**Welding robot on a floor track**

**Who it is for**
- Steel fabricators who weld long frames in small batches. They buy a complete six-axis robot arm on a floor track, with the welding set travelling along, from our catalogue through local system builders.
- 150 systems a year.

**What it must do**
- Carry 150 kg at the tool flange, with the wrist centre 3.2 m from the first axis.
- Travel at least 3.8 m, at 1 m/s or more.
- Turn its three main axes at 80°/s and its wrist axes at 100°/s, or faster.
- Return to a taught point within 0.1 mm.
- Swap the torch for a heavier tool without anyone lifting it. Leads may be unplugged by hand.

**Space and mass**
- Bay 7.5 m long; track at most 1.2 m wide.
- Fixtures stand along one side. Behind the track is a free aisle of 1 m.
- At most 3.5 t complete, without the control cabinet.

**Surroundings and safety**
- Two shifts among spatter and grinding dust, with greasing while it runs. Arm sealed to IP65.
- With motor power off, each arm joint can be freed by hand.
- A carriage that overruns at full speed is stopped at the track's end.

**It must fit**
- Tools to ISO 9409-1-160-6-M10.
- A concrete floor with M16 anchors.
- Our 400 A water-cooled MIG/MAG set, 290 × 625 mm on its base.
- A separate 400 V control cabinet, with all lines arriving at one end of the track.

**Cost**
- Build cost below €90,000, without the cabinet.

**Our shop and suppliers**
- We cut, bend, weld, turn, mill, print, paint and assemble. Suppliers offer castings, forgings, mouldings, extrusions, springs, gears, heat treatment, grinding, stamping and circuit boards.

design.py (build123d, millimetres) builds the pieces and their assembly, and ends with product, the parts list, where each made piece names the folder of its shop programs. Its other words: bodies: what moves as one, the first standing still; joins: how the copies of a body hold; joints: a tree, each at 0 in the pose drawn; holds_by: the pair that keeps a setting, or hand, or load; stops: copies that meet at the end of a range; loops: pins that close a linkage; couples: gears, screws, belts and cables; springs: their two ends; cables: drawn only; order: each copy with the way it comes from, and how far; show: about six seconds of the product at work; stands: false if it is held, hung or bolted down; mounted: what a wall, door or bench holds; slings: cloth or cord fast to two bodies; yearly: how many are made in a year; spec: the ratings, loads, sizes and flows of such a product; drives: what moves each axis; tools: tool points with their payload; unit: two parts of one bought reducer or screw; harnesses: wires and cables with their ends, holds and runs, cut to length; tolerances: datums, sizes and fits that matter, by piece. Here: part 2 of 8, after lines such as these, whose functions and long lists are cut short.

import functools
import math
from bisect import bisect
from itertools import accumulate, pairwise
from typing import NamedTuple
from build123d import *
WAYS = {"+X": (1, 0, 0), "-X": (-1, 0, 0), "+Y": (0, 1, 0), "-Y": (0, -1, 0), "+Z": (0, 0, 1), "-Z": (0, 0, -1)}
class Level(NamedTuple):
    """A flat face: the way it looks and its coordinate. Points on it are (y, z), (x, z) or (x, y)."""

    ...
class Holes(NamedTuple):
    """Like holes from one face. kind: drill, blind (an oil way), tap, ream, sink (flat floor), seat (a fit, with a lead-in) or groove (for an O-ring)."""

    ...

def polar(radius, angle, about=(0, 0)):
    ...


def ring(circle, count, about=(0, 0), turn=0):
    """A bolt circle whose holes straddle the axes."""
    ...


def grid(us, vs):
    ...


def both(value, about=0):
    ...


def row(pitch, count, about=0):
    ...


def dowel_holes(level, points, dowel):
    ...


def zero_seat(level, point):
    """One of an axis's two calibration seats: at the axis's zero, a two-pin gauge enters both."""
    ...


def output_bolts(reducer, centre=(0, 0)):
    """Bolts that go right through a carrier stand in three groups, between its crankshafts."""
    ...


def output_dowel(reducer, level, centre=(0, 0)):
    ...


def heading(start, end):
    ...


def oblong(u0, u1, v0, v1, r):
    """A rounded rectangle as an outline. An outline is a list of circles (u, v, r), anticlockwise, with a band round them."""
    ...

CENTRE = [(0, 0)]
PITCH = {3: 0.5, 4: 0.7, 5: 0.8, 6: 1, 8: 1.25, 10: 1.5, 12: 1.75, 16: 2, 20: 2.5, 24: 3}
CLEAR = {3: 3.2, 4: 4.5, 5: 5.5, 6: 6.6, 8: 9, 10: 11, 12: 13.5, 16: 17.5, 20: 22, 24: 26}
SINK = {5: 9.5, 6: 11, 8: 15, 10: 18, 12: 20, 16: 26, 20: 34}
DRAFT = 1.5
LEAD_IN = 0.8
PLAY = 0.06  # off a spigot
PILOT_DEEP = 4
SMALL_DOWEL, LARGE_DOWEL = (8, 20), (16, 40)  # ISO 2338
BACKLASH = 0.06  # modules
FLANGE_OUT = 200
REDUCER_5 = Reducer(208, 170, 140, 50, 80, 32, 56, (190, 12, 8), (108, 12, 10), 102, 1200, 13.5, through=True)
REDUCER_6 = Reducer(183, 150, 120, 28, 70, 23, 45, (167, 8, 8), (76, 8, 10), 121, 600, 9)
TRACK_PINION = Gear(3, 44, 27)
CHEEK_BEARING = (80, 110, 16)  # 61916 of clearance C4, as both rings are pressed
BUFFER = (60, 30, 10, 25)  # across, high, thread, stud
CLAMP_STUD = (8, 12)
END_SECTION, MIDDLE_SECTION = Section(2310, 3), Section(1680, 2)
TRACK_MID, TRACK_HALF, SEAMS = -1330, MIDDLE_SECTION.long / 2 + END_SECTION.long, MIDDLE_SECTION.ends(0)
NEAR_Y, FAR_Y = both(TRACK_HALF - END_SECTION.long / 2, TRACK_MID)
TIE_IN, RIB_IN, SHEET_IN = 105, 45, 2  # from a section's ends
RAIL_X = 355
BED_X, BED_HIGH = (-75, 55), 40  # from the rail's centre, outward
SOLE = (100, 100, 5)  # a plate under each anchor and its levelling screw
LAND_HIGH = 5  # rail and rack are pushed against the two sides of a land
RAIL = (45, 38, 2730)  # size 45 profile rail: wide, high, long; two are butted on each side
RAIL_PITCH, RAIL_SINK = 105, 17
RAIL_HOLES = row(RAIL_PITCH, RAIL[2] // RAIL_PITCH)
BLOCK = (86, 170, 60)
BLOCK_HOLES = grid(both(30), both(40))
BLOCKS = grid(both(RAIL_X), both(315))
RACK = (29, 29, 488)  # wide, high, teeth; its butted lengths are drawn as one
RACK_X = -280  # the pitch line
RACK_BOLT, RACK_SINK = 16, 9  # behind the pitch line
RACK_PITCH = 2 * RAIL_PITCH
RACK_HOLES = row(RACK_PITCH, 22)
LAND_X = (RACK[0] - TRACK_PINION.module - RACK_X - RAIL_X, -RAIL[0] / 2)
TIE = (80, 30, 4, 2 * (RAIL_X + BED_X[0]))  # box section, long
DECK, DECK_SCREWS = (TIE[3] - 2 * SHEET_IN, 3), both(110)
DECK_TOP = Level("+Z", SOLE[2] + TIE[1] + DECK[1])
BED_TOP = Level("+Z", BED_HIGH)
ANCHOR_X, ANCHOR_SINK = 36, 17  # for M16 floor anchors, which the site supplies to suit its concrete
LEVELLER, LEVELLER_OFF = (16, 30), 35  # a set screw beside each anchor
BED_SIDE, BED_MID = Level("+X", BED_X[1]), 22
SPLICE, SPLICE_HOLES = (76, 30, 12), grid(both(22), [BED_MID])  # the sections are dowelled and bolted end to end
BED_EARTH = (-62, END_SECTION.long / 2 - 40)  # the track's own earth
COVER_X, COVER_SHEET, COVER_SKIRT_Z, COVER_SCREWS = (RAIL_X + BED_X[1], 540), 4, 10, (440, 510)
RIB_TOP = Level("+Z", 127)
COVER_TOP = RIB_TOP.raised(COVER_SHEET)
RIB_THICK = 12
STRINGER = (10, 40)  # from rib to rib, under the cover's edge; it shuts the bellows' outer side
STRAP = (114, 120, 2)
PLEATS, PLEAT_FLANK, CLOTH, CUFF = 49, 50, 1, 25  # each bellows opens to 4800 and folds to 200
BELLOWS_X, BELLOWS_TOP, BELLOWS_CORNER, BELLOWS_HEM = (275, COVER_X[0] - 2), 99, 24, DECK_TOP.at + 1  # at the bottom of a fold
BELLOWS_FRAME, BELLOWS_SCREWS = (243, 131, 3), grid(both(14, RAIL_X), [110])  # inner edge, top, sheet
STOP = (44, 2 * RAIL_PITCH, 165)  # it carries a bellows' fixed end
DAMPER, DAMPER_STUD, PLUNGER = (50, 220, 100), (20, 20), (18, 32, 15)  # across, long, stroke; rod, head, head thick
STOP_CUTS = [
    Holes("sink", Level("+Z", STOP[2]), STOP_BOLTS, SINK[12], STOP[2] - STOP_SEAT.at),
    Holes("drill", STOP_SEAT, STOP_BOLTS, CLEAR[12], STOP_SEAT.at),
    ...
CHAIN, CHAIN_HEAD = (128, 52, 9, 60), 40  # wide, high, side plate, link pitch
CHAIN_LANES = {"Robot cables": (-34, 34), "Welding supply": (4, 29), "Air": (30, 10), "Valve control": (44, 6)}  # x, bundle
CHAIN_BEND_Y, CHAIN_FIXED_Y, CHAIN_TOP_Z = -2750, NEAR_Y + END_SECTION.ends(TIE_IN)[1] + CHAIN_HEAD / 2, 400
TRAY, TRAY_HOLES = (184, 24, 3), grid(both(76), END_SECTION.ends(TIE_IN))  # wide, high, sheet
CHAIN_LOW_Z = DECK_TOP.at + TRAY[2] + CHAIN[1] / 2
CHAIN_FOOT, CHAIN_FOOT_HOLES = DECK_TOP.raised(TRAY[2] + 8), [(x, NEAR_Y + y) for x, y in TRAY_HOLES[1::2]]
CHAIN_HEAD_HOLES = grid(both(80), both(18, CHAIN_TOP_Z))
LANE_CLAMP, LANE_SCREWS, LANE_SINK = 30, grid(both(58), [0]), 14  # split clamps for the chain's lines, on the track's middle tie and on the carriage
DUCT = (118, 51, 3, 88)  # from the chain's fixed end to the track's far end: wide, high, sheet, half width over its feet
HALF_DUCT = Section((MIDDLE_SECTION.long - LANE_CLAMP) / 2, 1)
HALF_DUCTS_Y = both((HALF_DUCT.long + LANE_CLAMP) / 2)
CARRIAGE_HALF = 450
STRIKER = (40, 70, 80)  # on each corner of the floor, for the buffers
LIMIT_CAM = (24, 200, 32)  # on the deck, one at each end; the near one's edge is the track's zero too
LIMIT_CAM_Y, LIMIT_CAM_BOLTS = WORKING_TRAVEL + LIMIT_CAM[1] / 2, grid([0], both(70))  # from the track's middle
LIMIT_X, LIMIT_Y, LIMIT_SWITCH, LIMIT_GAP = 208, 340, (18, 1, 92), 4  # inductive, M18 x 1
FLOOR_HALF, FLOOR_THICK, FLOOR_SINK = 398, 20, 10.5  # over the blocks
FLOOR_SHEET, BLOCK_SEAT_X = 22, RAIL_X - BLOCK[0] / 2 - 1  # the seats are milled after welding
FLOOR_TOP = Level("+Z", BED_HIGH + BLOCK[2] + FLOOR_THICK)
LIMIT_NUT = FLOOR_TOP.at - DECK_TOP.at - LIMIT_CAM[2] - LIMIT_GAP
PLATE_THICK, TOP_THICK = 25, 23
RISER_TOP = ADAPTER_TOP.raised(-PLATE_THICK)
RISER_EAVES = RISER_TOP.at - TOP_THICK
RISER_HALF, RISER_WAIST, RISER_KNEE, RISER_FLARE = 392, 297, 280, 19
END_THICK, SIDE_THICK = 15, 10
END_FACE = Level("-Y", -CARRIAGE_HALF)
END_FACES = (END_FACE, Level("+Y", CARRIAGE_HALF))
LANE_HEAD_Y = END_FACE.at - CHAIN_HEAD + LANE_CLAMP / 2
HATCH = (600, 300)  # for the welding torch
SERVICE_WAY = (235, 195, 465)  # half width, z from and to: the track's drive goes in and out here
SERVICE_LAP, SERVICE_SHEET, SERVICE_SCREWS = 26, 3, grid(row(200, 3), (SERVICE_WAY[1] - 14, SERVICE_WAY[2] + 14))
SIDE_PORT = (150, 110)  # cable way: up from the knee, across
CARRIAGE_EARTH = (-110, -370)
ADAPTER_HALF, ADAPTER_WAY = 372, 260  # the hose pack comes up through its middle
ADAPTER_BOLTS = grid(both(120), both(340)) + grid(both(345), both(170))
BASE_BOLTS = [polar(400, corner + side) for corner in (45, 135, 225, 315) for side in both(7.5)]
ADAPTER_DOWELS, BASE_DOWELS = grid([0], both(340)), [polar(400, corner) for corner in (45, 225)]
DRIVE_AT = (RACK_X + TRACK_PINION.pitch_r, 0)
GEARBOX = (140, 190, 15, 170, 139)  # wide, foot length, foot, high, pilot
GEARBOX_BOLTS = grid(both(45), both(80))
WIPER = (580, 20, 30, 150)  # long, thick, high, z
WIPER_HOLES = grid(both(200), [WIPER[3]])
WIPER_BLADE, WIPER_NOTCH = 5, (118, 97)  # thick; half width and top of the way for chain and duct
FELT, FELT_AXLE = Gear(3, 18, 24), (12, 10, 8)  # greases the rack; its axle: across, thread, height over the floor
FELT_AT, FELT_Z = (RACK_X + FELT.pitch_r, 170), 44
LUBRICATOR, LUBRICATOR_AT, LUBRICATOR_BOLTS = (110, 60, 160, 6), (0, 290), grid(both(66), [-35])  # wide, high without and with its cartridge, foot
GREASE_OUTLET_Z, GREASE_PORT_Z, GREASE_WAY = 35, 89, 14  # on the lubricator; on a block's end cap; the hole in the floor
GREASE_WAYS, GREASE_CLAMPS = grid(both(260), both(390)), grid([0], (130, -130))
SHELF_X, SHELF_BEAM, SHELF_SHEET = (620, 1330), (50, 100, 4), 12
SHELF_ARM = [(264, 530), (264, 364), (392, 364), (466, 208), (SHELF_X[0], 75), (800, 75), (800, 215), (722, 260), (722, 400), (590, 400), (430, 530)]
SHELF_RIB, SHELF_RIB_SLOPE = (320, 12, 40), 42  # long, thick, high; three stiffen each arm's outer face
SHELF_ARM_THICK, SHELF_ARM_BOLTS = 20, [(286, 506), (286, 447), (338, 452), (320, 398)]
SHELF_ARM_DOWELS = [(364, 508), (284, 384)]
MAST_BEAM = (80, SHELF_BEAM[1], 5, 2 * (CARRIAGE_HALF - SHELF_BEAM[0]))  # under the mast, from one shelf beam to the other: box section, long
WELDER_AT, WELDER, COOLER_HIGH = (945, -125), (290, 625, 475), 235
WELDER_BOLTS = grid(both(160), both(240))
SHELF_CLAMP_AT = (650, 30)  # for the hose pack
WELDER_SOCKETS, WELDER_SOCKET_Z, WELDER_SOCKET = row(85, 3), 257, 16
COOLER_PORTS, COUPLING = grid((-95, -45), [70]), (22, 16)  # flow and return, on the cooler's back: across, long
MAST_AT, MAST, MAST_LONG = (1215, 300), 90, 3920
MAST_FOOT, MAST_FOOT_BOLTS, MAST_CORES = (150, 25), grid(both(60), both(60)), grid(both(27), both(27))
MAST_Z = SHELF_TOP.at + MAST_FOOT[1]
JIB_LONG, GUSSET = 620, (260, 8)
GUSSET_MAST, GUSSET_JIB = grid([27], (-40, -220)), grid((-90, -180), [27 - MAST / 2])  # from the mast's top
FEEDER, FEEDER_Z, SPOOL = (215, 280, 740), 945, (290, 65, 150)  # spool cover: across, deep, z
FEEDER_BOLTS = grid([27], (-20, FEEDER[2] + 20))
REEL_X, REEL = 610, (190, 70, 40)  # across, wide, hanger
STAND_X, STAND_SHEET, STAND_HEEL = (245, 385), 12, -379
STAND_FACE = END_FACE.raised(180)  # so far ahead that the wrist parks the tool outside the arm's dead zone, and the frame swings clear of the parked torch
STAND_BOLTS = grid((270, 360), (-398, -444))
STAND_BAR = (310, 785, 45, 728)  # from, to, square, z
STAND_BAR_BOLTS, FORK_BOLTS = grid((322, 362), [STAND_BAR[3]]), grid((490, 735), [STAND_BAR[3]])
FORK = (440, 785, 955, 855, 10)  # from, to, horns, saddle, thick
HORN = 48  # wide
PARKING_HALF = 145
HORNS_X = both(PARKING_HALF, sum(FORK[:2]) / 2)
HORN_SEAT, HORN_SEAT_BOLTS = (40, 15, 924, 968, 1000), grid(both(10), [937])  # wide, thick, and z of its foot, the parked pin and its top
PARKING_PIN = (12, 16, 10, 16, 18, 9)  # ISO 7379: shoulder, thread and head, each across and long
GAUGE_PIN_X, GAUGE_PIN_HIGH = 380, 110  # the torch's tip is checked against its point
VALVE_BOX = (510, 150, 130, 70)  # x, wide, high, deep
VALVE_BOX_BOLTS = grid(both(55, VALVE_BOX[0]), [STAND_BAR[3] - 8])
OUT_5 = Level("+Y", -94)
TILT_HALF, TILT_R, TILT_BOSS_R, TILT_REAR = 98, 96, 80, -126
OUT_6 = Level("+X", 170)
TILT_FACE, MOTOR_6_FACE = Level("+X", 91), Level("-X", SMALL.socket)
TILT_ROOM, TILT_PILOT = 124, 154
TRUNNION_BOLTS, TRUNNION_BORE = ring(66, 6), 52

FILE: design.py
WHEEL_5_BOLTS = ring(34, 4)
TILT_ZEROS = [zero_seat(Level("+Z", TILT_R), (0, 0))]
TILT_CUTS = [
    Holes("seat", TILT_FACE, CENTRE, TILT_PILOT, 22, TILT_ROOM - 4),
    Holes("seat", Level("-Y", -TILT_HALF), CENTRE, REDUCER_5.carrier_d, PILOT_DEEP),
    Holes("seat", Level("+Y", TILT_HALF), CENTRE, CHEEK_BEARING[0] + PLAY, PILOT_DEEP),
    Holes("sink", Level("+Y", TILT_HALF - PILOT_DEEP), CENTRE, TRUNNION_BORE, 34),
    Holes("tap", TILT_FACE, ring(*REDUCER_6.case_bolts[:2]), 8, 17),
    Holes("tap", OUT_5.back, output_bolts(REDUCER_5), 10, 24),
    output_dowel(REDUCER_5, OUT_5.back),
    Holes("tap", Level("+Y", TILT_HALF - PILOT_DEEP), TRUNNION_BOLTS, 6, 14),
]

# ---- Tool, along z from the flange face
FLANGE_FACE = Level("+Z", 0)
FLANGE_BOLTS, FLANGE_DOWEL = ring(160, 6), [(80, 0)]  # ISO 9409-1-160-6-M10
FLANGE_D, FLANGE_RECESS, FLANGE_THICK = 200, (100, 8), FLANGE_OUT - OUT_6.at
CHANGER = (20, 62, 105, 186)  # adapter, master and tool side end here; body across
CHANGER_BOLTS, CHANGER_SEAT = ring(150, 4), FLANGE_FACE.raised(45)
CHANGER_ADAPTER_D, CHANGER_MODULE = 232, (-22, 20, 46, 36, 88)  # the module's angle, depth and width, z from and to
PLUG_SEAT, PLUG_SEAT_AT, PLUG_FOOT = Level("-X", 3 - CHANGER_ADAPTER_D / 2), (0, CHANGER[0] / 2), 6  # on the adapter's rim, for the holder of the hose pack's plug
# the tool plate is a shield with one arched side and a horn
TOOL_PLATE = [(84, 92), (52, 118), (40, 168), (4, 162), (-2, 96), (-72, 66), (-122, -5), (-116, -84), (-50, -168), (100, -110)]
TOOL_PLATE_ARCH, TOOL_PLATE_THICK = (116, -20), 16
PARKING_PINS = [polar(reach, 80) for reach in both(PARKING_HALF)]
SENSOR, SENSOR_BOLTS = (84, 65, 128, 10), ring(108, 4, turn=45)  # across, high, foot across, foot
SENSOR_TOP = CHANGER[2] + TOOL_PLATE_THICK + SENSOR[1]
BRACKET = [(-36, 0), (40, 0), (96, 78), (140, 78), (140, 95), (84, 95), (27, 16), (-36, 16)]  # y, z
BRACKET_WIDE, BRACKET_BOLTS, HOLDER_BOLTS = 44, grid([0], (-22, 10)), grid(both(12), [118])
HOLDER_HIGH = 55
TORCH_REAR, TORCH_LEAN, TORCH_LONG = (205, 130), 12, 270  # y, z
TORCH_NECK = (85, 22, 75, 65)  # straight, bend angle, straight, nozzle


# ======== Features that many pieces share

ON_FACE = (Align.CENTER, Align.CENTER, Align.MIN)
GROUND = Level("+Z", 0)


def inset(outline, by):
    return [(u, v, r - by) for u, v, r in outline]


def band(outline, plane=Plane.XY):
    """The face inside a band that is drawn round an outline's circles."""
    with BuildSketch(plane) as sketch:
        if len(outline) == 1:
            with Locations(outline[0][:2]):
                Circle(outline[0][2])
        else:
            pairs = list(zip(outline, outline[1:] + outline[:1]))
            out = [heading(a, b) - math.degrees(math.acos((a[2] - b[2]) / math.dist(a[:2], b[:2]))) for a, b in pairs]
            with BuildLine():
                for k, (a, b) in enumerate(pairs):
                    CenterArc(a[:2], a[2], out[k - 1], (out[k] - out[k - 1]) % 360)
                    Line(polar(a[2], out[k], a), polar(b[2], out[k], b))
            make_face()
    return sketch.sketch


def figure(points, plane=Plane.XY, radius=0):
    """A polygon, with its corners rounded."""
    with BuildSketch(plane) as sketch:
        Polygon(*points, align=None)
        if radius:
            fillet(sketch.vertices(), radius)
    return sketch.sketch


def broken(profile):
    """A turned profile (r, z), in which a third number is that corner's chamfer."""
    points = []
    for before, corner, after in zip(profile[-1:] + profile[:-1], profile, profile[1:] + profile[:1]):
        points += [polar(corner[2], heading(corner, other), corner) for other in (before, after)] if len(corner) > 2 else [corner]
    return [(round(r, 6), round(z, 6)) for r, z in points]


def turned(profile, at=Location(), blend=0):
    """A profile (r, z) revolved about the z axis of a place; blend rounds its shallow corners."""
    plane, points = Plane(at), broken(profile)
    turns = [abs((heading(b, c) - heading(a, b) + 180) % 360 - 180) for a, b, c in zip(points[-1:] + points[:-1], points, points[1:] + points[:1])]
    shallow = [point for point, turn in zip(points, turns) if 2 < turn < 80 and point in profile]
    with BuildPart() as part:
        with BuildSketch(Plane(plane.origin, x_dir=plane.x_dir, z_dir=-plane.y_dir)) as sketch:
            Polygon(*points, align=None)
            if blend:
                fillet([v for v in sketch.vertices() if any(math.dist((v.X, v.Y), point) < 1e-4 for point in shallow)], blend)
        revolve(axis=Axis(plane.origin, plane.z_dir))
    return part.part


def sleeve(bore, outside, long, start=0, lead=0.5):
    return [(bore / 2, start, lead), (outside / 2, start, lead), (outside / 2, start + long, lead), (bore / 2, start + long, lead)]


def peg(at, d, long, mode=Mode.ADD):
    """A cylinder that stands on one place, or on each of several."""
    with Locations(at):
        Cylinder(d / 2, long, align=ON_FACE, mode=mode)


def block(xs, ys, zs, mode=Mode.ADD):
    with Locations((sum(xs) / 2, sum(ys) / 2, sum(zs) / 2)):
        Box(abs(xs[1] - xs[0]), abs(ys[1] - ys[0]), abs(zs[1] - zs[0]), mode=mode)


def cut(*sets):
    """Cuts holes into the piece being built. A thread's core hole runs three pitches deeper."""
    for holes in sets:
        r = holes.d / 2
        wall = [(r, 0), (r, -holes.depth)]
        if holes.kind == "tap":
            core = r - holes.pitch / 2
            wall += [(core, -holes.depth), (core, -holes.depth - 3 * holes.pitch)]
        if holes.kind == "seat":
            wall = [(r + LEAD_IN, 0), (r, -LEAD_IN), wall[1]]
        inner = holes.rough / 2 if holes.kind == "groove" else 0
        tip = 0.3 * holes.d if holes.kind == "blind" else 0
        with Locations(holes.level.spots(holes.points)):
            add(turned([(inner, 0), *wall, (inner, wall[-1][1] - tip)]), mode=Mode.SUBTRACT)


def mound(level, outline, high, edge=0, draft=DRAFT):
    """A drafted boss that rises from a level, with its top edge rounded."""
    with BuildPart() as part:
        loft([band(outline, level.plane), band(inset(outline, high * math.tan(math.radians(draft))), level.raised(high).plane)], ruled=True)
        if edge:
            fillet(part.faces().sort_by(Axis((0, 0, 0), level.normal))[-1].edges(), edge)
    return part.part


def roof(level, pull, draft=DRAFT):
    """Slopes the piece being built away from a level, to both sides of the parting: the draft of a face along the pull."""
    for side in both(math.tan(math.radians(draft))):
        split(bisect_by=Plane(level.point(), z_dir=level.normal + Vector(WAYS[pull]) * side), keep=Keep.BOTTOM)


def slab(level, outline, thick, pull, edge=0):
    """A cast pad behind a machined face that lies along the pull; its back has draft."""
    with BuildPart() as part:
        extrude(band(outline, level.plane), thick, dir=-level.normal)
        if edge:
            fillet(part.faces().sort_by(Axis((0, 0, 0), level.normal))[0].edges(), edge)
        roof(level.raised(-thick).back, pull)
    return part.part


def folded(points, sheet, radius, plane, long):
    """Sheet that is bent along a line through its middle; long, to both sides of the plane."""
    with BuildPart() as part:
        with BuildSketch(plane):
            with BuildLine():
                FilletPolyline(*points, radius=radius + sheet / 2)
            trace(line_width=sheet)
        extrude(amount=long / 2, both=True)
    return part.part


def teeth(gear):
    """An involute gear's outline, 20 degrees, with a tooth on +x."""
    pressure = math.radians(20)
    base, root = gear.pitch_r * math.cos(pressure), gear.tip_r - 2.25 * gear.module
    half = (math.pi / 2 + 2 * gear.shift * math.tan(pressure) - BACKLASH) / gear.teeth + math.tan(pressure) - pressure
    start = max(base, root)
    radii = [start, (2 * start + gear.tip_r) / 3, gear.tip_r + 0.1]
    flank = [(r, math.degrees(half - math.tan(math.acos(base / r)) + math.acos(base / r))) for r in radii]
    step, foot = 360 / gear.teeth, flank[0][1]
    edges = []
    for middle in (k * step for k in range(gear.teeth)):
        for side in both(1):
            edges.append(Edge.make_three_point_arc(*[polar(r, middle + side * angle) for r, angle in flank]))
            if base > root:
                edges.append(Edge.make_line(polar(root, middle + side * foot), polar(base, middle + side * foot)))
        edges.append(Edge.make_line(*[polar(radii[-1], angle) for angle in both(flank[-1][1], middle)]))
        edges.append(Edge.make_line(polar(root, middle + foot), polar(root, middle + step - foot)))
    return Wire(edges)


def hobbed(blank, gear, cuts=()):
    """A blank with its teeth from z = 0 up, and its holes."""
    with BuildPart() as part:
        add(blank)
        cut(*cuts)
        extrude(Face(Wire.make_circle(gear.tip_r + 2), [teeth(gear)]), gear.width, clean=False, mode=Mode.SUBTRACT)
    return part.part


def meshing(gear, turn, toward, mate):
    """How far a mate, lying in that direction, is turned so that its teeth fall into the gear's gaps."""
    return toward + 180 + (180 + (toward - turn) * gear.teeth) / mate.teeth


def section(x, y0, y1, z0, z1, fullness):
    """A link's outline across X. Fullness 2 is an ellipse and 6 nearly square; both halves lean in from the parting at z = 0."""
    y, half, edges = (y0 + y1) / 2, (y1 - y0) / 2, []
    for high in (z1, z0):
        lean = 1.3 * math.tan(math.radians(DRAFT)) * abs(high)
        turns = [k * math.pi / 400 for k in range(401)]
        rise = [abs(math.sin(t)) ** (2 / fullness) if 0 < k < 400 else 0 for k, t in enumerate(turns)]
        fine = [(y + (half - lean * r) * math.copysign(abs(math.cos(t)) ** (2 / fullness), math.cos(t)), high * r) for t, r in zip(turns, rise)]
        run = [0, *accumulate(math.dist(a, b) for a, b in zip(fine, fine[1:]))]
        points = [fine[0]]
        for along in (run[-1] * k / 12 for k in range(1, 12)):
            i = bisect(run, along) - 1
            points.append(polar(along - run[i], heading(fine[i], fine[i + 1]), fine[i]))
        ways = [Vector(0, -lean, way * high).normalized() * (run[-1] / 12) for way in (1, -1)]
        edges.append(Edge.make_spline([Vector(x, *point) for point in points + fine[-1:]], ways, parameters=list(range(13)), scale=False))
    return Wire(edges)


def evened(rows, count=26):
    """Rows at even steps, on curves that pass through the given ones and never overshoot them."""
    steps = [math.hypot(b[0] - a[0], max(abs(v - u) for u, v in zip(a[1:5], b[1:5]))) for a, b in zip(rows, rows[1:])]
    rates = [[(v - u) / h for u, v in zip(a, b)] for a, b, h in zip(rows, rows[1:], steps)]
    slopes = [rates[0], *([2 * p * q / (p + q) if p * q > 0 else 0 for p, q in zip(a, b)] for a, b in zip(rates, rates[1:])), rates[-1]]
    out = []
    for i in range(count):
        along, k = i * sum(steps) / (count - 1), 0
        while k < len(steps) - 1 and along > steps[k]:
            along, k = along - steps[k], k + 1
        t, h = along / steps[k], steps[k]
        ends = zip(rows[k], rows[k + 1], slopes[k], slopes[k + 1])
        out.append([(1 + 2 * t) * (1 - t) ** 2 * a + t * (1 - t) ** 2 * h * p + t * t * (3 - 2 * t) * b + t * t * (t - 1) * h * q for a, b, p, q in ends])
    return out


def sculpted(rows, at, wall=0, start=None, end=None, count=26):
    """A smooth link through its rows, or with a wall the room inside it. start, end: the radius of a barrel that closes that end."""
    def slope(k, i):
        a, b = rows[max(k - 1, 0)], rows[min(k + 1, len(rows) - 1)]
        return (b[i] - a[i]) / (b[0] - a[0])

    laid = [(r[0], *(r[i] + wall * math.hypot(1, slope(k, i)) * (1 if i % 2 else -1) for i in range(1, 5)), r[5]) for k, r in enumerate(rows)]
    for way, radius in ((1, start), (-1, end)):
        (x, y0, y1, z0, z1, fullness), *rest = laid[::way]
        shares = (0.12, 0.2, 0.3, 0.4, 0.5, 0.6, 0.7, 0.8, 0.87, 0.93, 0.97, 0.99, 1) if radius else (1,)
        depth = radius - wall if radius else 0
        laid = ([(x + way * (wall + depth * (1 - math.sqrt(1 - f * f))), y0, y1, z0 * f, z1 * f, fullness) for f in shares] + rest)[::way]
    return Solid.make_loft([at * section(*r) for r in evened(laid, count)])


# ======== Track


def plate(face, thick, cuts=()):
    """Flat stock with its holes."""
    with BuildPart() as part:
        extrude(face, thick)
        cut(*cuts)
    return part.part


def box_tube(wide, high, wall, long, cuts=()):
    """Rectangular tube along x, lying on z = 0."""
    with BuildPart() as tube:
        with BuildSketch(Plane.YZ), Locations((0, high / 2)):
            RectangleRounded(wide, high, 1.5 * wall)
            RectangleRounded(wide - 2 * wall, high - 2 * wall, wall / 2, mode=Mode.SUBTRACT)
        extrude(amount=long / 2, both=True)
        cut(*cuts)
    return tube.part


def through(level, points, thread, thick):
    return Holes("drill", level, points, CLEAR[thread], thick)


def tapped_through(level, points, thread, thick):
    return Holes("tap", level, points, thread, thick + 2 * PITCH[thread])


def about(centre, points):
    return [(centre[0] + u, centre[1] + v) for u, v in points]


def bed_cuts(section):
    rail, rack = (row(pitch, section.long // pitch) for pitch in (RAIL_PITCH, RACK_PITCH))
    anchors, thick = grid([ANCHOR_X], section.stations(TIE_IN)), BED_HIGH - SOLE[2]
    return [
        Holes("tap", BED_TOP, grid([0], rail), 12, 22),
        Holes("tap", BED_TOP, grid([RACK_BOLT - RACK_X - RAIL_X], rack), 8, 18),
        Holes("drill", BED_TOP, anchors, CLEAR[16], thick),
        Holes("sink", BED_TOP, anchors, SINK[16], ANCHOR_SINK),
        tapped_through(BED_TOP, about((0, LEVELLER_OFF), anchors), LEVELLER[0], thick),
        Holes("tap", BED_SIDE, grid(section.ends(SPLICE_HOLES[1][0]), [BED_MID]), 12, 16),
        *[dowel_holes(Level(way, y), [(0, BED_MID)], LARGE_DOWEL) for way, y in zip(("-Y", "+Y"), section.ends(0))],
        *([Holes("tap", BED_TOP, [BED_EARTH], 6, 13), dowel_holes(BED_TOP, grid([0], section.ends(STOP[1] / 2)), LARGE_DOWEL)] if section == END_SECTION else []),
    ]


def make_bed(section):
    with BuildPart() as bed:
        block(BED_X, section.ends(0), (SOLE[2], BED_HIGH))
        block(LAND_X, section.ends(0), (BED_HIGH, BED_HIGH + LAND_HIGH))
        cut(*bed_cuts(section))
    return bed.part


def make_sole_plate():
    return plate(band(oblong(BED_X[1] - SOLE[0], BED_X[1], *both(SOLE[1] / 2), 5)), SOLE[2], [through(GROUND.raised(SOLE[2]), [(ANCHOR_X, 0)], 20, SOLE[2])])


def make_splice_plate():
    long, high, thick = SPLICE
    return plate(band(oblong(*both(long / 2), *both(high / 2, BED_MID), 3), BED_SIDE.plane), thick, [through(BED_SIDE.raised(thick), SPLICE_HOLES, 12, thick)])


TIE_CUTS = [tapped_through(Level("+Z", TIE[1]), grid([*DECK_SCREWS, *(x for x, _ in TRAY_HOLES[::2])], [0]) + LANE_SCREWS, 5, TIE[2])]


def make_cross_tie():
    return box_tube(*TIE, TIE_CUTS)


def duct_holes(section):
    return grid([x for x, _ in TRAY_HOLES[::2]], section.ends(TIE_IN))


HALF_DUCT_HOLES = sorted((point for y in HALF_DUCTS_Y for point in about((0, y), duct_holes(HALF_DUCT))), key=lambda point: abs(point[1]))
MIDDLE_DECK_CUTS = [tapped_through(GROUND.raised(DECK[1]), HALF_DUCT_HOLES[:4], 5, DECK[1])]  # where no tie lies under the duct's screws
END_DECK_CAMS = grid([LIMIT_X], both(LIMIT_Y, TRACK_MID + LIMIT_CAM_Y - FAR_Y))  # one place for each end of the track: the near deck lies turned over
END_DECK_CUTS = [tapped_through(GROUND.raised(DECK[1]), [point for cam in END_DECK_CAMS for point in about(cam, LIMIT_CAM_BOLTS)], 5, DECK[1])]


def make_deck(section):
    over_ties, tapped = (duct_holes(section), END_DECK_CUTS) if section == END_SECTION else (HALF_DUCT_HOLES[4:] + LANE_SCREWS, MIDDLE_DECK_CUTS)
    holes = through(GROUND.raised(DECK[1]), grid(DECK_SCREWS, section.ends(TIE_IN)) + over_ties, 5, DECK[1])
    return plate(band(oblong(*both(DECK[0] / 2), *section.ends(SHEET_IN), 3)), DECK[1], [holes, *tapped])


RIB_CUTS = [Holes("tap", RIB_TOP, grid(COVER_SCREWS, [0]), 6, 16)]
STRAP_HOLES = grid(COVER_SCREWS, both(RIB_IN))
STRINGER_X, STRINGER_Z = (RAIL_X + BED_X[1], RAIL_X + BED_X[1] + STRINGER[0]), (RIB_TOP.at - STRINGER[1], RIB_TOP.at)


def make_cover_rib():
    with BuildPart() as rib:
        block((STRINGER_X[0], COVER_X[1] - COVER_SHEET - 1), both(RIB_THICK / 2), (SOLE[2], RIB_TOP.at))
        chamfer(rib.edges().filter_by(Axis.Y).group_by(Axis.Z)[-1].sort_by(Axis.X)[-1], 5)
        block(STRINGER_X, both(RIB_THICK / 2), STRINGER_Z, Mode.SUBTRACT)
        cut(*RIB_CUTS)
    return rib.part


def make_stringer(section):
    with BuildPart() as stringer:
        block(STRINGER_X, section.ends(SHEET_IN), STRINGER_Z)
    return stringer.part


def make_rail_cover(section):
    side, top = COVER_X[1] - COVER_SHEET / 2, COVER_TOP.at - COVER_SHEET / 2
    with BuildPart() as cover:
        add(folded([(COVER_X[0], top), (side, top), (side, COVER_SKIRT_Z)], COVER_SHEET, 1.25 * COVER_SHEET, Plane.XZ, section.long - 2 * SHEET_IN))
        cut(through(COVER_TOP, grid(COVER_SCREWS, section.stations(RIB_IN)), 6, COVER_SHEET))
    return cover.part


def make_joint_strap():
    outline = oblong(*both(STRAP[0] / 2, sum(COVER_SCREWS) / 2), *both(STRAP[1] / 2), 5)
    return plate(band(outline), STRAP[2], [through(GROUND.raised(STRAP[2]), STRAP_HOLES, 6, STRAP[2])])


def fold_line(out):
    """A fold of the bellows, this far outside the bottom ones: up from the deck, round the corner, and over rack and rail."""
    (inner, outer), corner = BELLOWS_X, (BELLOWS_X[0] + BELLOWS_CORNER, BELLOWS_TOP - BELLOWS_CORNER)
    return [(inner - out, BELLOWS_HEM), *[polar(BELLOWS_CORNER + out, angle, corner) for angle in (180, 150, 120, 90)], (outer, BELLOWS_TOP + out)]


def make_bellows(span):
    """Pleated cloth with a flat cuff at each end, opened to the span between carriage and end stop. The slider in each fold, which rides on the rail, is left out"""
    long = span - 2 * BELLOWS_FRAME[2]
    step = (long - 2 * CUFF) / (2 * PLEATS)
    deep = math.sqrt(PLEAT_FLANK**2 - step**2)
    folds = [(-long / 2, 0), *[(y, deep * (k % 2)) for k, y in enumerate(row(step, 2 * PLEATS + 1))], (long / 2, 0)]
    sections = [Wire.make_polygon([(x, y, z) for x, z in fold_line(out + CLOTH) + fold_line(out - CLOTH / 2)[::-1]]) for y, out in folds]
    with BuildPart() as bellows:
        add(Solid.make_loft(sections, ruled=True), clean=False)
    return bellows.part


def make_bellows_frame():
    """It shuts a bellows' end down to rack and rail."""
    (inner, top, sheet), under = BELLOWS_FRAME, BED_HIGH + RAIL[1] + 2
    outline = [(inner, BELLOWS_HEM), (BELLOWS_X[0] + 1, BELLOWS_HEM), (BELLOWS_X[0] + 1, under), (BELLOWS_X[1], under), (BELLOWS_X[1], top), (inner + 32, top), (inner, top - 32)]
    return plate(figure(outline, Plane.XZ.offset(-sheet / 2)), sheet, [through(Level("-Y", -sheet / 2), BELLOWS_SCREWS, 6, sheet)])


def make_end_stop():
    with BuildPart() as stop:
        Box(*STOP, align=ON_FACE)
        cut(*STOP_CUTS)
    return stop.part


def make_damper_body():
    (across, long, stroke), (thread, stud), rod = DAMPER, DAMPER_STUD, PLUNGER[0] / 2
    return turned([(0, -stud), (thread / 2, -stud, 1.5), (thread / 2, 0), (across / 2, 0, 1), (across / 2, long, 3), (rod, long), (rod, long - stroke - 50), (0, long - stroke - 50)])


def make_damper_plunger():
    (_, long, stroke), (rod, head, thick) = DAMPER, PLUNGER
    return turned([(0, long - 45), ((rod - PLAY) / 2, long - 45), ((rod - PLAY) / 2, long + stroke), (head / 2, long + stroke), (head / 2, long + stroke + thick, 2), (0, long + stroke + thick)])


LIMIT_CAM_CUTS = [Holes("sink", GROUND.raised(LIMIT_CAM[2]), LIMIT_CAM_BOLTS, SINK[5], 7), through(GROUND.raised(LIMIT_CAM[2] - 7), LIMIT_CAM_BOLTS, 5, LIMIT_CAM[2] - 7)]


def make_limit_cam():
    wide, long, high = LIMIT_CAM
    with BuildPart() as cam:
        block(both(wide / 2), both(long / 2), (0, high))
        cut(*LIMIT_CAM_CUTS)
    return cam.part


def channel(wide, high, sheet, plane, long):
    """A bent U whose underside lies on the plane's origin."""
    side = (wide - sheet) / 2
    return folded([(-side, high), (-side, sheet / 2), (side, sheet / 2), (side, high)], sheet, 1.25 * sheet, plane, long)


def make_chain_tray():
    with BuildPart() as tray:
        add(channel(*TRAY, Plane.XZ, END_SECTION.long - 2 * SHEET_IN))
        cut(through(GROUND.raised(TRAY[2]), TRAY_HOLES, 5, TRAY[2]))
    return tray.part


def make_duct(section):
    """A hat section that is screwed down over the supply lines. It bears a foot, and the carriage passes 9 mm above it."""
    wide, high, sheet, feet = DUCT
    side = [((wide - sheet) / 2, high - sheet / 2), ((wide - sheet) / 2, sheet / 2), (feet, sheet / 2)]
    with BuildPart() as duct:
        add(folded([(-x, z) for x, z in side[::-1]] + side, sheet, 1.25 * sheet, Plane.XZ, section.long - 2 * SHEET_IN))
        cut(through(GROUND.raised(sheet), duct_holes(section), 5, sheet))
    return duct.part


def rail_section(play=0):
    half, waist, high = RAIL[0] / 2 + play, RAIL[0] / 2 - 6 + play, RAIL[1]
    side = [(half, 0), (half, 0.45 * high), (waist, 0.58 * high), (waist, 0.68 * high - play), (half, 0.8 * high - play), (half, high - 2), (half - 2, high + play)]
    return figure(side + [(-x, z) for x, z in side[::-1]], Plane.XZ)


def make_rail():
    with BuildPart() as rail:
        extrude(rail_section(), RAIL[2] / 2, both=True)
        with Locations(GROUND.raised(RAIL[1]).spots(grid([0], RAIL_HOLES))):
            CounterBoreHole(CLEAR[12] / 2, SINK[12] / 2, RAIL_SINK, RAIL[1])
    return rail.part


BLOCK_CUTS = [Holes("tap", GROUND.raised(BLOCK[2]), BLOCK_HOLES, 10, 18)]


def make_rail_block():
    wide, long, high = BLOCK
    with BuildPart() as runner:
        block(both(wide / 2), both(long / 2 - 21), (10, high))
        block(both(wide / 2 - 1), both(long / 2), (10, high - 2))
        extrude(rail_section(0.1), long, both=True, mode=Mode.SUBTRACT)
        cut(*BLOCK_CUTS)
    return runner.part


RACK_BACK = TRACK_PINION.module - RACK[0]


def make_rack():
    """The pitch line runs along y, with a gap at y = 0; straight teeth"""
    _, high, count = RACK
    module = TRACK_PINION.module
    pitch, lean = math.pi * module, math.tan(math.radians(20)) * module
    half = pitch / 4 - BACKLASH * module / 2
    tooth = [(-1.25 * module, -half - 1.25 * lean), (module, lean - half), (module, half - lean), (-1.25 * module, half + 1.25 * lean)]
    front = [(x, y + along) for along in row(pitch, count) for x, y in tooth]
    with BuildPart() as rack:
        add(Solid.extrude(Face(Wire.make_polygon([*front, (RACK_BACK, front[-1][1]), (RACK_BACK, front[0][1])])), (0, 0, high)), clean=False)
        with Locations(GROUND.raised(high).spots(grid([-RACK_BOLT], RACK_HOLES))):
            CounterBoreHole(CLEAR[8] / 2, SINK[8] / 2, RACK_SINK, high)
    return rack.part


def make_energy_chain():
    wide, high, side, link = CHAIN
    radius, middle = (CHAIN_TOP_Z - CHAIN_LOW_Z) / 2, (CHAIN_TOP_Z + CHAIN_LOW_Z) / 2
    with BuildPart() as chain:
        with BuildSketch(Plane.YZ.offset(-wide / 2), Plane.YZ.offset(wide / 2 - side)):
            with BuildLine() as way:
                Line((END_FACE.at - CHAIN_HEAD, CHAIN_TOP_Z), (CHAIN_BEND_Y, CHAIN_TOP_Z))
                CenterArc((CHAIN_BEND_Y, middle), radius, 90, 180)
                Line((CHAIN_BEND_Y, CHAIN_LOW_Z), (CHAIN_FIXED_Y, CHAIN_LOW_Z))
            trace(line_width=high)
            count = round(way.wire().length / link)
            with Locations([way.wire() @ (k / count) for k in range(1, count)]):  # the links' pivots
                Circle(high / 5, mode=Mode.SUBTRACT)
        extrude(amount=side, clean=False)
        with BuildSketch(Plane.YZ.offset(side - wide / 2)):  # an outer and an inner cross bar on each link
            shares = [(k + 0.5) / count for k in range(count)]
            with Locations([Location(way.wire() @ share, heading((0, 0), tuple(way.wire() % share))) for share in shares]):
                with GridLocations(1, high - 7, 1, 2):
                    Rectangle(0.4 * link, 5)
        extrude(amount=wide - 2 * side, clean=False)
    return chain.part


def lane_grooves(at, long):
    """Cuts a groove for each lane into the clamp being built."""
    for x, bundle in CHAIN_LANES.values():
        peg(at * Level("+Y", -long / 2).spot(x, 0), bundle, long, Mode.SUBTRACT)


CHAIN_HEAD_CUT = Holes("tap", Level("+Z", CHAIN_TOP_Z), about((0, LANE_HEAD_Y), LANE_SCREWS), 5, 16)
LANE_SEAT = GROUND.raised(CHAIN[1] / 2 - LANE_SINK)

def make_chain_head():
    """The chain's bracket on the carriage. The lines are laid into its open grooves, with their plugs on, and a cap clamps them."""
    wide, high, side, _ = CHAIN
    with BuildPart() as head:
        block(both(wide / 2 + 30), (END_FACE.at - 8, END_FACE.at), both(high / 2 + 8, CHAIN_TOP_Z))
        block(both(wide / 2), (END_FACE.at - CHAIN_HEAD, END_FACE.at), (CHAIN_TOP_Z - high / 2, CHAIN_TOP_Z))
        block(both(wide / 2 - side), (END_FACE.at - 8, END_FACE.at), (CHAIN_TOP_Z, CHAIN_TOP_Z + high / 2), Mode.SUBTRACT)
        lane_grooves(Pos(0, END_FACE.at - CHAIN_HEAD / 2, CHAIN_TOP_Z), CHAIN_HEAD)
        cut(through(END_FACE.raised(8), CHAIN_HEAD_HOLES, 8, 8), CHAIN_HEAD_CUT)
    return head.part


def lane_jaw(high, cuts):
    with BuildPart() as jaw:
        block(both(CHAIN[0] / 2), both(LANE_CLAMP / 2), (0, high))
        lane_grooves(Location(), LANE_CLAMP)
        cut(*cuts)
    return jaw.part


def make_line_clamp():
    high = CHAIN_LOW_Z - DECK_TOP.at
    return lane_jaw(-high, [through(GROUND, LANE_SCREWS, 5, high)])


def make_line_clamp_cap():
    return lane_jaw(CHAIN[1] / 2, [Holes("sink", LANE_SEAT.raised(LANE_SINK), LANE_SCREWS, SINK[5], LANE_SINK), through(LANE_SEAT, LANE_SCREWS, 5, LANE_SEAT.at)])


def make_chain_foot():
    """One of the chain's two brackets in the tray; they stay lower than the links, for the carriage passes over them."""
    side, ends, sole = CHAIN[0] / 2 + 0.3, (CHAIN_FIXED_Y - CHAIN_HEAD, CHAIN_FIXED_Y), CHAIN_LOW_Z - CHAIN[1] / 2
    with BuildPart() as foot:
        block((side, side + 19), ends, (sole, CHAIN_FOOT.at))
        block((side, side + 4), ends, (sole, CHAIN_LOW_Z + 12))
        cut(through(CHAIN_FOOT, CHAIN_FOOT_HOLES[1:], 5, 10))
    return foot.part


def make_buffer(high=BUFFER[1]):
    across, _, thread, stud = BUFFER
    return turned([(0, -stud), (thread / 2, -stud, 0.6), (thread / 2, 0), (across / 2, 0), (across / 2, high, 3), (0, high)])


# ======== Carriage


FLOOR_BOLTS = [point for centre in BLOCKS for point in about(centre, BLOCK_HOLES)]
FLOOR_CUTS = [
    Holes("sink", GROUND, FLOOR_BOLTS, SINK[10], FLOOR_SINK),
    through(GROUND.raised(-FLOOR_SINK), FLOOR_BOLTS, 10, FLOOR_THICK - FLOOR_SINK),
    *[Holes("tap", edge, [(side * x, z - FLOOR_TOP.at) for side in both(1) for x, z in BELLOWS_SCREWS], 6, 12) for edge in END_FACES],
    Holes("tap", GROUND, [(LIMIT_X, LIMIT_Y)], LIMIT_SWITCH[0], FLOOR_SHEET + 2, fine=LIMIT_SWITCH[1]),
    Holes("tap", GROUND, [CARRIAGE_EARTH, *about(LUBRICATOR_AT, LUBRICATOR_BOLTS)], 6, 13),
    Holes("drill", GROUND, GREASE_WAYS, GREASE_WAY, FLOOR_SHEET),
    tapped_through(GROUND, GREASE_CLAMPS, CLAMP_STUD[0], FLOOR_SHEET),
    tapped_through(GROUND, [FELT_AT], FELT_AXLE[1], FLOOR_SHEET),
    tapped_through(GROUND, about(DRIVE_AT, GEARBOX_BOLTS), 10, FLOOR_SHEET),
    Holes("sink", GROUND, [DRIVE_AT], GEARBOX[4] + 1, FLOOR_SHEET),  # the play sets the mesh
]


def floor_blank():
    return plate(band(oblong(*both(FLOOR_HALF), *both(CARRIAGE_HALF), 6)), -FLOOR_SHEET, FLOOR_CUTS[-1:])


def make_carriage_floor():
    with BuildPart() as floor:
        add(floor_blank())
        cut(*FLOOR_CUTS[:-1])
        for side in both(1):
            block((side * BLOCK_SEAT_X, side * FLOOR_HALF), both(CARRIAGE_HALF), (-FLOOR_SHEET, -FLOOR_THICK), Mode.SUBTRACT)
    return floor.part


def make_limit_switch():
    """Its sensing face lies on z = 0, and its lock nut on the carriage's floor."""
    thread, _, long = LIMIT_SWITCH
    with BuildPart() as switch:
        add(turned([(0, 0), (thread / 2, 0, 0.6), (thread / 2, long - 10), (6, long - 10), (6, long), (0, long)]))
        add(Pos(0, 0, LIMIT_NUT) * hexagon(24, 4))
    return switch.part


UPRIGHT = Level("-Y", 0)


def make_striker_pad():
    with BuildPart() as pad:
        Box(*STRIKER, align=ON_FACE)
    return pad.part


END_CUTS = [tapped_through(UPRIGHT, WIPER_HOLES, 8, END_THICK), tapped_through(UPRIGHT, SHELF_ARM_BOLTS, 16, END_THICK),
            Holes("ream", UPRIGHT, SHELF_ARM_DOWELS, LARGE_DOWEL[0], END_THICK + 1)]
FRONT_CUTS = END_CUTS + [tapped_through(UPRIGHT, CHAIN_HEAD_HOLES, 8, END_THICK)]
BACK_CUTS = END_CUTS + [tapped_through(UPRIGHT, SERVICE_SCREWS, 6, END_THICK)]
SERVICE_OUTLINE = oblong(*both(SERVICE_WAY[0]), *SERVICE_WAY[1:], 14)


def riser_end(window, cuts):
    side = [(RISER_WAIST, FLOOR_TOP.at), (RISER_WAIST, RISER_KNEE), (RISER_HALF - 4, RISER_EAVES - 35), (RISER_HALF - 4, RISER_EAVES)]
    with BuildPart() as end:
        with BuildSketch(Plane.XZ):
            Polygon(*side, *[(-x, z) for x, z in side[::-1]], align=None)
            add(band(window), mode=Mode.SUBTRACT)
        extrude(amount=-END_THICK)
        cut(*cuts)
    return end.part


def make_riser_front():
    return riser_end(oblong(*both(CHAIN[0] / 2 - CHAIN[2]), *both(CHAIN[1] / 2, CHAIN_TOP_Z), 10), FRONT_CUTS)


def make_riser_back():
    return riser_end(SERVICE_OUTLINE, BACK_CUTS)


def make_service_cover():
    return plate(band(inset(SERVICE_OUTLINE, -SERVICE_LAP), Plane.XZ), SERVICE_SHEET, [through(UPRIGHT.raised(SERVICE_SHEET), SERVICE_SCREWS, 6, SERVICE_SHEET)])


def make_grommet():
    r, half = SIDE_PORT[1] / 2, SIDE_THICK / 2
    side = [(r, half), (r + 2, half), (r + 2, half + 3), (r - 5, half + 3)]
    return turned(side + [(x, -z) for x, z in side[::-1]])


SIDE_KNEE = (RISER_WAIST - 2 - SIDE_THICK / 2, RISER_KNEE)
ON_SIDE = Location((SIDE_KNEE[0], 0, RISER_KNEE), (0, 90 + RISER_FLARE, 0))
AT_SIDE_PORT = ON_SIDE * Pos(-SIDE_PORT[0], 0)


def make_riser_side():
    lean = math.radians(RISER_FLARE)
    flare = (RISER_EAVES - RISER_KNEE - SIDE_THICK / 2 * math.sin(lean)) / math.cos(lean)
    with BuildPart() as side:
        add(folded([(SIDE_KNEE[0], FLOOR_TOP.at), SIDE_KNEE, polar(flare, 90 - RISER_FLARE, SIDE_KNEE)], SIDE_THICK, 16, Plane.XZ, 2 * (CARRIAGE_HALF - END_THICK)))
        with Locations(AT_SIDE_PORT):
            Cylinder(SIDE_PORT[1] / 2, 2 * SIDE_THICK, mode=Mode.SUBTRACT)
    return side.part


RISER_TOP_CUTS = [tapped_through(GROUND, ADAPTER_BOLTS, 16, TOP_THICK), tapped_through(GROUND, STAND_BOLTS, 10, TOP_THICK), Holes("ream", GROUND, ADAPTER_DOWELS, LARGE_DOWEL[0], TOP_THICK + 1)]
ADAPTER_CUTS = [through(GROUND, ADAPTER_BOLTS, 16, PLATE_THICK), tapped_through(GROUND, BASE_BOLTS, 24, PLATE_THICK), Holes("ream", GROUND, ADAPTER_DOWELS + BASE_DOWELS, LARGE_DOWEL[0], PLATE_THICK + 1)]


def make_riser_top():
    with BuildPart() as top:
        with BuildSketch():
            RectangleRounded(2 * RISER_HALF, 2 * CARRIAGE_HALF + 24, 8)
            RectangleRounded(*HATCH, 20, mode=Mode.SUBTRACT)
        extrude(amount=-TOP_THICK)
        cut(*RISER_TOP_CUTS)
    return top.part


def make_adapter_plate():
    """Both faces are milled, and left bare."""
    return plate(band(oblong(*both(ADAPTER_HALF), *both(ADAPTER_HALF), 25)) - band([(0, 0, ADAPTER_WAY / 2)]), -PLATE_THICK, ADAPTER_CUTS)


WIPER_CUTS = [through(UPRIGHT.raised(WIPER[1]), WIPER_HOLES, 8, WIPER[1])]


def make_bumper_bar():
    with BuildPart() as bar:
        block(both(WIPER[0] / 2), (-WIPER[1], 0), both(WIPER[2] / 2, WIPER[3]))
        cut(*WIPER_CUTS)
    return bar.part


def make_deck_wiper():
    """A rubber blade behind each bumper bar. It sweeps the deck between the bellows, and clears duct and limit cams."""
    side, cam, step = BELLOWS_FRAME[0] - 1, LIMIT_X - LIMIT_CAM[0] / 2 - 3, DECK_TOP.at + LIMIT_CAM[2] + 3
    (half, notch), low, top = WIPER_NOTCH, DECK_TOP.at, WIPER[3] + WIPER[2] / 2
    outline = [(-side, low), (-half, low), (-half, notch), (half, notch), (half, low), (cam, low), (cam, step), (side, step), (side, top), (-side, top)]
    with BuildPart() as blade:
        with BuildSketch(Plane.XZ):
            add(figure(outline, radius=2))
        extrude(amount=WIPER_BLADE)
        cut(through(UPRIGHT.raised(WIPER_BLADE), WIPER_HOLES, 8, WIPER_BLADE))
    return blade.part


def make_felt_pinion():
    return hobbed(turned(sleeve(FELT_AXLE[0], 2 * FELT.tip_r, FELT.width)), FELT)


FELT_STUD = (FLOOR_TOP.at - FLOOR_SHEET - FELT_Z, FLOOR_TOP.at + FELT_AXLE[2] - FELT_Z)


def make_felt_axle():
    """The grease comes down its bore and out into the felt."""
    r, stud_r, over = (FELT_AXLE[0] - PLAY) / 2, FELT_AXLE[1] / 2, FELT.width + 0.2
    with BuildPart() as axle:
        add(turned([(0, -2.5), (10, -2.5), (10, -0.2), (r, -0.2), (r, over), (8, over), (8, FELT_STUD[0]), (stud_r, FELT_STUD[0]), (stud_r, FELT_STUD[1], 0.6),
                    (1.25, FELT_STUD[1]), (1.25, FELT.width / 2 - 2), (0, FELT.width / 2 - 2)]))
        add(Pos(0, 0, FELT_STUD[0] - 12) * hexagon(17, 12, bore=2.5))
        peg(Level("+X", -r - 1).spot(0, FELT.width / 2), 2, 2 * r + 2, Mode.SUBTRACT)
    return axle.part


def make_lubricator():
    """Its cartridge and battery are changed through the service way."""
    wide, pump, high, foot = LUBRICATOR
    with BuildPart() as lubricator:
        extrude(band(oblong(*both(wide / 2), *both(wide / 2), 10)), pump)
        extrude(band([(*point, 10) for point in LUBRICATOR_BOLTS]), foot)
        add(turned([(0, pump), (wide / 2 - 8, pump), (wide / 2 - 8, high, 6), (0, high)]))
        cut(through(GROUND.raised(foot), LUBRICATOR_BOLTS, 6, foot))
    return lubricator.part


SHELF_ARM_FACE = UPRIGHT.raised(SHELF_ARM_THICK)
SHELF_ARM_CUTS = [through(SHELF_ARM_FACE, SHELF_ARM_BOLTS, 16, SHELF_ARM_THICK), Holes("ream", SHELF_ARM_FACE, SHELF_ARM_DOWELS, LARGE_DOWEL[0], SHELF_ARM_THICK + 1)]


def make_shelf_arm():
    return plate(figure(SHELF_ARM, Plane.XZ, 8), SHELF_ARM_THICK, SHELF_ARM_CUTS)


def make_shelf_rib():
    with BuildPart() as rib:
        Box(*SHELF_RIB, align=ON_FACE)
    return rib.part


def make_shelf_beam():
    return box_tube(*SHELF_BEAM, SHELF_X[1] - SHELF_X[0])


def make_mast_beam():
    return box_tube(*MAST_BEAM)


SHELF_CUTS = [tapped_through(GROUND, [*about(WELDER_AT, WELDER_BOLTS), SHELF_CLAMP_AT], 8, SHELF_SHEET), tapped_through(GROUND, about(MAST_AT, MAST_FOOT_BOLTS), 12, SHELF_SHEET)]


def make_shelf_deck():
    return plate(band(oblong(*SHELF_X, *both(CARRIAGE_HALF - 8), 6)), -SHELF_SHEET, SHELF_CUTS)


MAST_FOOT_CUTS = [through(GROUND.raised(MAST_FOOT[1]), MAST_FOOT_BOLTS, 12, MAST_FOOT[1]), through(GROUND.back, MAST_CORES, 12, MAST_FOOT[1]), Holes("sink", GROUND.back, MAST_CORES, SINK[12], 13)]


def make_mast_foot():
    with BuildPart() as foot:
        Box(MAST_FOOT[0], MAST_FOOT[0], MAST_FOOT[1], align=ON_FACE)
        cut(*MAST_FOOT_CUTS)
    return foot.part


def mast_section():
    """A 90 x 90 construction profile with a slot in each side: its outline and its hollow."""
    half = MAST / 2
    side = [(half, 3 - half), (half, -5), (half - 5, -5), (half - 5, -10), (half - 13, -10), (half - 13, 10), (half - 5, 10), (half - 5, 5), (half, 5), (half, half - 3)]
    return [polar(math.hypot(*p), heading((0, 0), p) + turn) for turn in (0, 90, 180, 270) for p in side], [polar(27, turn) for turn in (0, 90, 180, 270)]


def profile_bar(long, cuts):
    outline, hollow = mast_section()
    with BuildPart() as bar:
        with BuildSketch():
            Polygon(*outline, align=None)
            Polygon(*hollow, align=None, mode=Mode.SUBTRACT)
        extrude(amount=long)
        cut(*cuts)
    return bar.part


MAST_FRONT, MAST_SIDE = Level("-Y", -MAST / 2), Level("-X", -MAST / 2)
MAST_CUTS = [
    Holes("tap", GROUND.back, MAST_CORES, 12, 32),
    Holes("tap", MAST_FRONT, about((0, MAST_LONG), GUSSET_MAST), 8, 16),
    Holes("tap", MAST_SIDE, about((0, FEEDER_Z - MAST_Z), FEEDER_BOLTS), 8, 16),
]
JIB_CUTS = [
    Holes("tap", MAST_FRONT, [(z + MAST / 2, -x - MAST / 2) for x, z in GUSSET_JIB], 8, 16),
    Holes("tap", MAST_SIDE, [(MAST_CORES[-1][0], MAST_AT[0] - MAST / 2 - REEL_X)], 10, 22),
]


def make_mast():
    return profile_bar(MAST_LONG, MAST_CUTS)


def make_jib():
    return profile_bar(JIB_LONG, JIB_CUTS)


def make_jib_gusset():
    side, thick = GUSSET
    outline = about((MAST / 2, 0), [(0, 0), (-side, 0), (-side, -MAST), (-MAST, -side), (0, -side)])
    return plate(figure(outline, Plane.XZ, 5), thick, [through(UPRIGHT.raised(thick), GUSSET_MAST + GUSSET_JIB, 8, thick)])


STAND_FRONT, FORK_BACK = STAND_FACE.raised(STAND_BAR[2]), STAND_FACE.back.raised(FORK[4])
STAND_POST_CUTS = [through(RISER_TOP.raised(STAND_SHEET), STAND_BOLTS, 10, STAND_SHEET), through(STAND_FACE, STAND_BAR_BOLTS, 8, STAND_SHEET)]
HORN_BOLTS = [point for x in HORNS_X for point in about((x, 0), HORN_SEAT_BOLTS)]
FORK_CUTS = [through(STAND_FACE, FORK_BOLTS + grid(row(PARKING_HALF + 10, 3, sum(FORK[:2]) / 2), [FORK[3] - 30]), 8, FORK[4]), through(STAND_FACE, HORN_BOLTS, 6, FORK[4])]
HORN_SEAT_CUTS = [tapped_through(FORK_BACK.back, HORN_SEAT_BOLTS, 6, HORN_SEAT[1])]
STAND_TOP, GAUGE_PIN_AT = Level("+Z", STAND_BAR[3] + STAND_BAR[2] / 2), (GAUGE_PIN_X, STAND_FACE.at - STAND_BAR[2] / 2)
GAUGE_STUD, GAUGE_RELIEF, GAUGE_WAIST = (10, 15), (7.6, -3, 0), (18, 25, 62)  # thread, long; across, from, to
GAUGE_PIN = [(0, -GAUGE_STUD[1]), (GAUGE_STUD[0] / 2, -GAUGE_STUD[1], 1), (GAUGE_STUD[0] / 2, GAUGE_RELIEF[1]), *grid([GAUGE_RELIEF[0] / 2], GAUGE_RELIEF[1:]), (17, 0), (17, GAUGE_WAIST[1]),
             *grid([GAUGE_WAIST[0] / 2], GAUGE_WAIST[1:]), (16, GAUGE_WAIST[2]), (16, GAUGE_PIN_HIGH - 12), (0.5, GAUGE_PIN_HIGH), (0, GAUGE_PIN_HIGH)]
STAND_BAR_CUTS = [Holes("tap", STAND_FACE.back, STAND_BAR_BOLTS + FORK_BOLTS, 8, 17), Holes("tap", STAND_FRONT, VALVE_BOX_BOLTS, 8, 18), Holes("tap", STAND_TOP, [GAUGE_PIN_AT], 10, 18)]


def make_stand_post():
    y, low, top = STAND_FACE.at + STAND_SHEET / 2, RISER_TOP.at + STAND_SHEET / 2, STAND_BAR[3] + STAND_BAR[2] / 2
    with BuildPart() as post:
        add(folded([(STAND_HEEL, low), (y, low), (y, top)], STAND_SHEET, 16, Plane.YZ.offset(sum(STAND_X) / 2), STAND_X[1] - STAND_X[0]))
        extrude(figure([(STAND_X[0], low + 40), (STAND_BAR[0] - 10, top), (STAND_X[0], top)], STAND_FACE.plane), STAND_SHEET, both=True, mode=Mode.SUBTRACT)
        cut(*STAND_POST_CUTS)
    return post.part


def make_stand_bar():
    with BuildPart() as bar:
        block(STAND_BAR[:2], (STAND_FRONT.at, STAND_FACE.at), both(STAND_BAR[2] / 2, STAND_BAR[3]))
        cut(*STAND_BAR_CUTS)
    return bar.part


def make_tool_fork():
    left, right, horns, saddle, thick = FORK
    low, half = STAND_BAR[3] - STAND_BAR[2] / 2, (right - left) / 2
    side = [(half, low), (half, horns), (half - HORN, horns), (half - HORN - 8, saddle)]
    with BuildPart() as fork:
        with BuildSketch(STAND_FACE.plane) as outline:
            Polygon(*about((left + half, 0), side + [(-x, z) for x, z in side[::-1]]), align=None)
            fillet([v for v in outline.vertices() if abs(v.Y - saddle) > 1], 10)
            fillet([v for v in outline.vertices() if abs(v.Y - saddle) < 1], 65)
            with Locations(grid(both(half / 2 - 4, left + half), [saddle - 68])):
                RectangleRounded(half - 35, 34, 8, mode=Mode.SUBTRACT)
        extrude(amount=-thick)
        cut(*FORK_CUTS)
    return fork.part


def make_horn_seat():
    """The wrist stands ahead of the fork and points the torch back along the track. It lowers the tool's two headed pins into these slots, with the plate behind them."""
    wide, thick, foot, pin, top = HORN_SEAT
    half = PARKING_PIN[0] / 2 + 0.15
    with BuildPart() as seat:
        with BuildSketch(FORK_BACK.raised(thick).plane):
            add(band(oblong(*both(wide / 2), foot, top, 4)))
            add(band([(0, pin, half), (0, top, half)]), mode=Mode.SUBTRACT)
            Polygon((half, top - 10), (half + 7, top), (-half - 7, top), (-half, top - 10), align=None, mode=Mode.SUBTRACT)
        extrude(amount=thick)
        cut(*HORN_SEAT_CUTS)
    return seat.part


def make_gauge_pin():
    return turned(GAUGE_PIN)


# ======== Welding plant, bought


def cabinet(xs, ys, zs, radius):
    with BuildPart() as case:
        block(xs, ys, zs)
        fillet(case.edges(), radius)
    return case.part


def make_valve_box():
    x, wide, high, deep = VALVE_BOX
    top = STAND_BAR[3] - STAND_BAR[2] / 2 - 1
    with BuildPart() as box:
        add(cabinet(both(wide / 2, x), (STAND_FRONT.at - 5, STAND_FRONT.at + deep), (top - high, top), 6))
        block(both(wide / 2 - 6, x), (STAND_FRONT.at - 5, STAND_FRONT.at), (top - 20, STAND_BAR[3] + 8))
        cut(through(STAND_FRONT.raised(5), VALVE_BOX_BOLTS, 8, 5))
    return box.part


REGULATOR_AT = Location((VALVE_BOX[0] + VALVE_BOX[1] / 2 + 25, STAND_FRONT.at + 30, 612))


def make_air_regulator():
    """On the valve box's side, with its knob above and its filter bowl below."""
    with BuildPart() as regulator:
        add(cabinet(both(25), both(25), both(22), 4))
        add(turned([(0, -92), (5, -92), (5, -80), (21, -80, 10), (21, 0), (16, 0), (16, 56, 3), (0, 56)]))
    return regulator.part


WELDER_FRONT, WELDER_BACK = Level("-Y", -WELDER[1] / 2), Level("+Y", WELDER[1] / 2)


def make_cooler():
    wide, deep, _ = WELDER
    with BuildPart() as cooler:
        add(cabinet(both(wide / 2), both(deep / 2), (0, COOLER_HIGH), 12))
        for y in {y for _, y in WELDER_BOLTS}:
            block(both(wide / 2 + 28), both(20, y), (0, 8))
        cut(through(GROUND.raised(8), WELDER_BOLTS, 8, 8))
        with Locations(WELDER_FRONT.spots(grid(both(88), row(18, 7, 100)))):
            Box(70, 7, 8, mode=Mode.SUBTRACT)
        peg(WELDER_FRONT.spots(grid(both(80), [188])), *COUPLING)  # capped couplings, for a hand torch
        with Locations(WELDER_BACK.spots(COOLER_PORTS)):
            add(turned(sleeve(4, COUPLING[0], COUPLING[1] + 2, -2)))
    return cooler.part


def make_cooler_tank():
    return mound(WELDER_FRONT, oblong(-34, 34, 55, 210, 12), 14, 4)


def make_cooler_cap():
    return turned([(0, 0), (23, 0), (23, 16, 3), (0, 16)], WELDER_FRONT.raised(14).spot(0, 181))


def make_power_source():
    wide, deep, high = WELDER
    with BuildPart() as source:
        block(both(wide / 2), both(deep / 2), (0, high))
        fillet(source.edges().filter_by(Axis.Y).group_by(Axis.Z)[-1], 45)
        fillet(source.faces().filter_by(Axis.Y).edges(), 12)
        with Locations(WELDER_FRONT.spots(grid([0], row(18, 10, 115)))):  # air slots
            Box(wide - 60, 7, 8, mode=Mode.SUBTRACT)
        add(folded([(-200, high - 5), (-200, high + 30), (200, high + 30), (200, high - 5)], 14, 10, Plane.YZ, 32))
    return source.part


def make_control_panel():
    with BuildPart() as panel:
        add(mound(WELDER_FRONT, oblong(-118, 118, 325, 452, 20), 8, 3))
        peg(WELDER_FRONT.spots(grid(both(55), [355])), 32, 26)
        with Locations(WELDER_FRONT.raised(8).spot(0, 412)):  # the display, inside its bezel
            Box(200, 56, 4, mode=Mode.SUBTRACT)
    return panel.part


def make_socket_panel():
    with BuildPart() as panel:
        add(mound(WELDER_FRONT, oblong(-118, 118, 222, 292, 10), 6, 2))
        peg(WELDER_FRONT.spots(grid(WELDER_SOCKETS, [WELDER_SOCKET_Z])), 38, WELDER_SOCKET)
    return panel.part
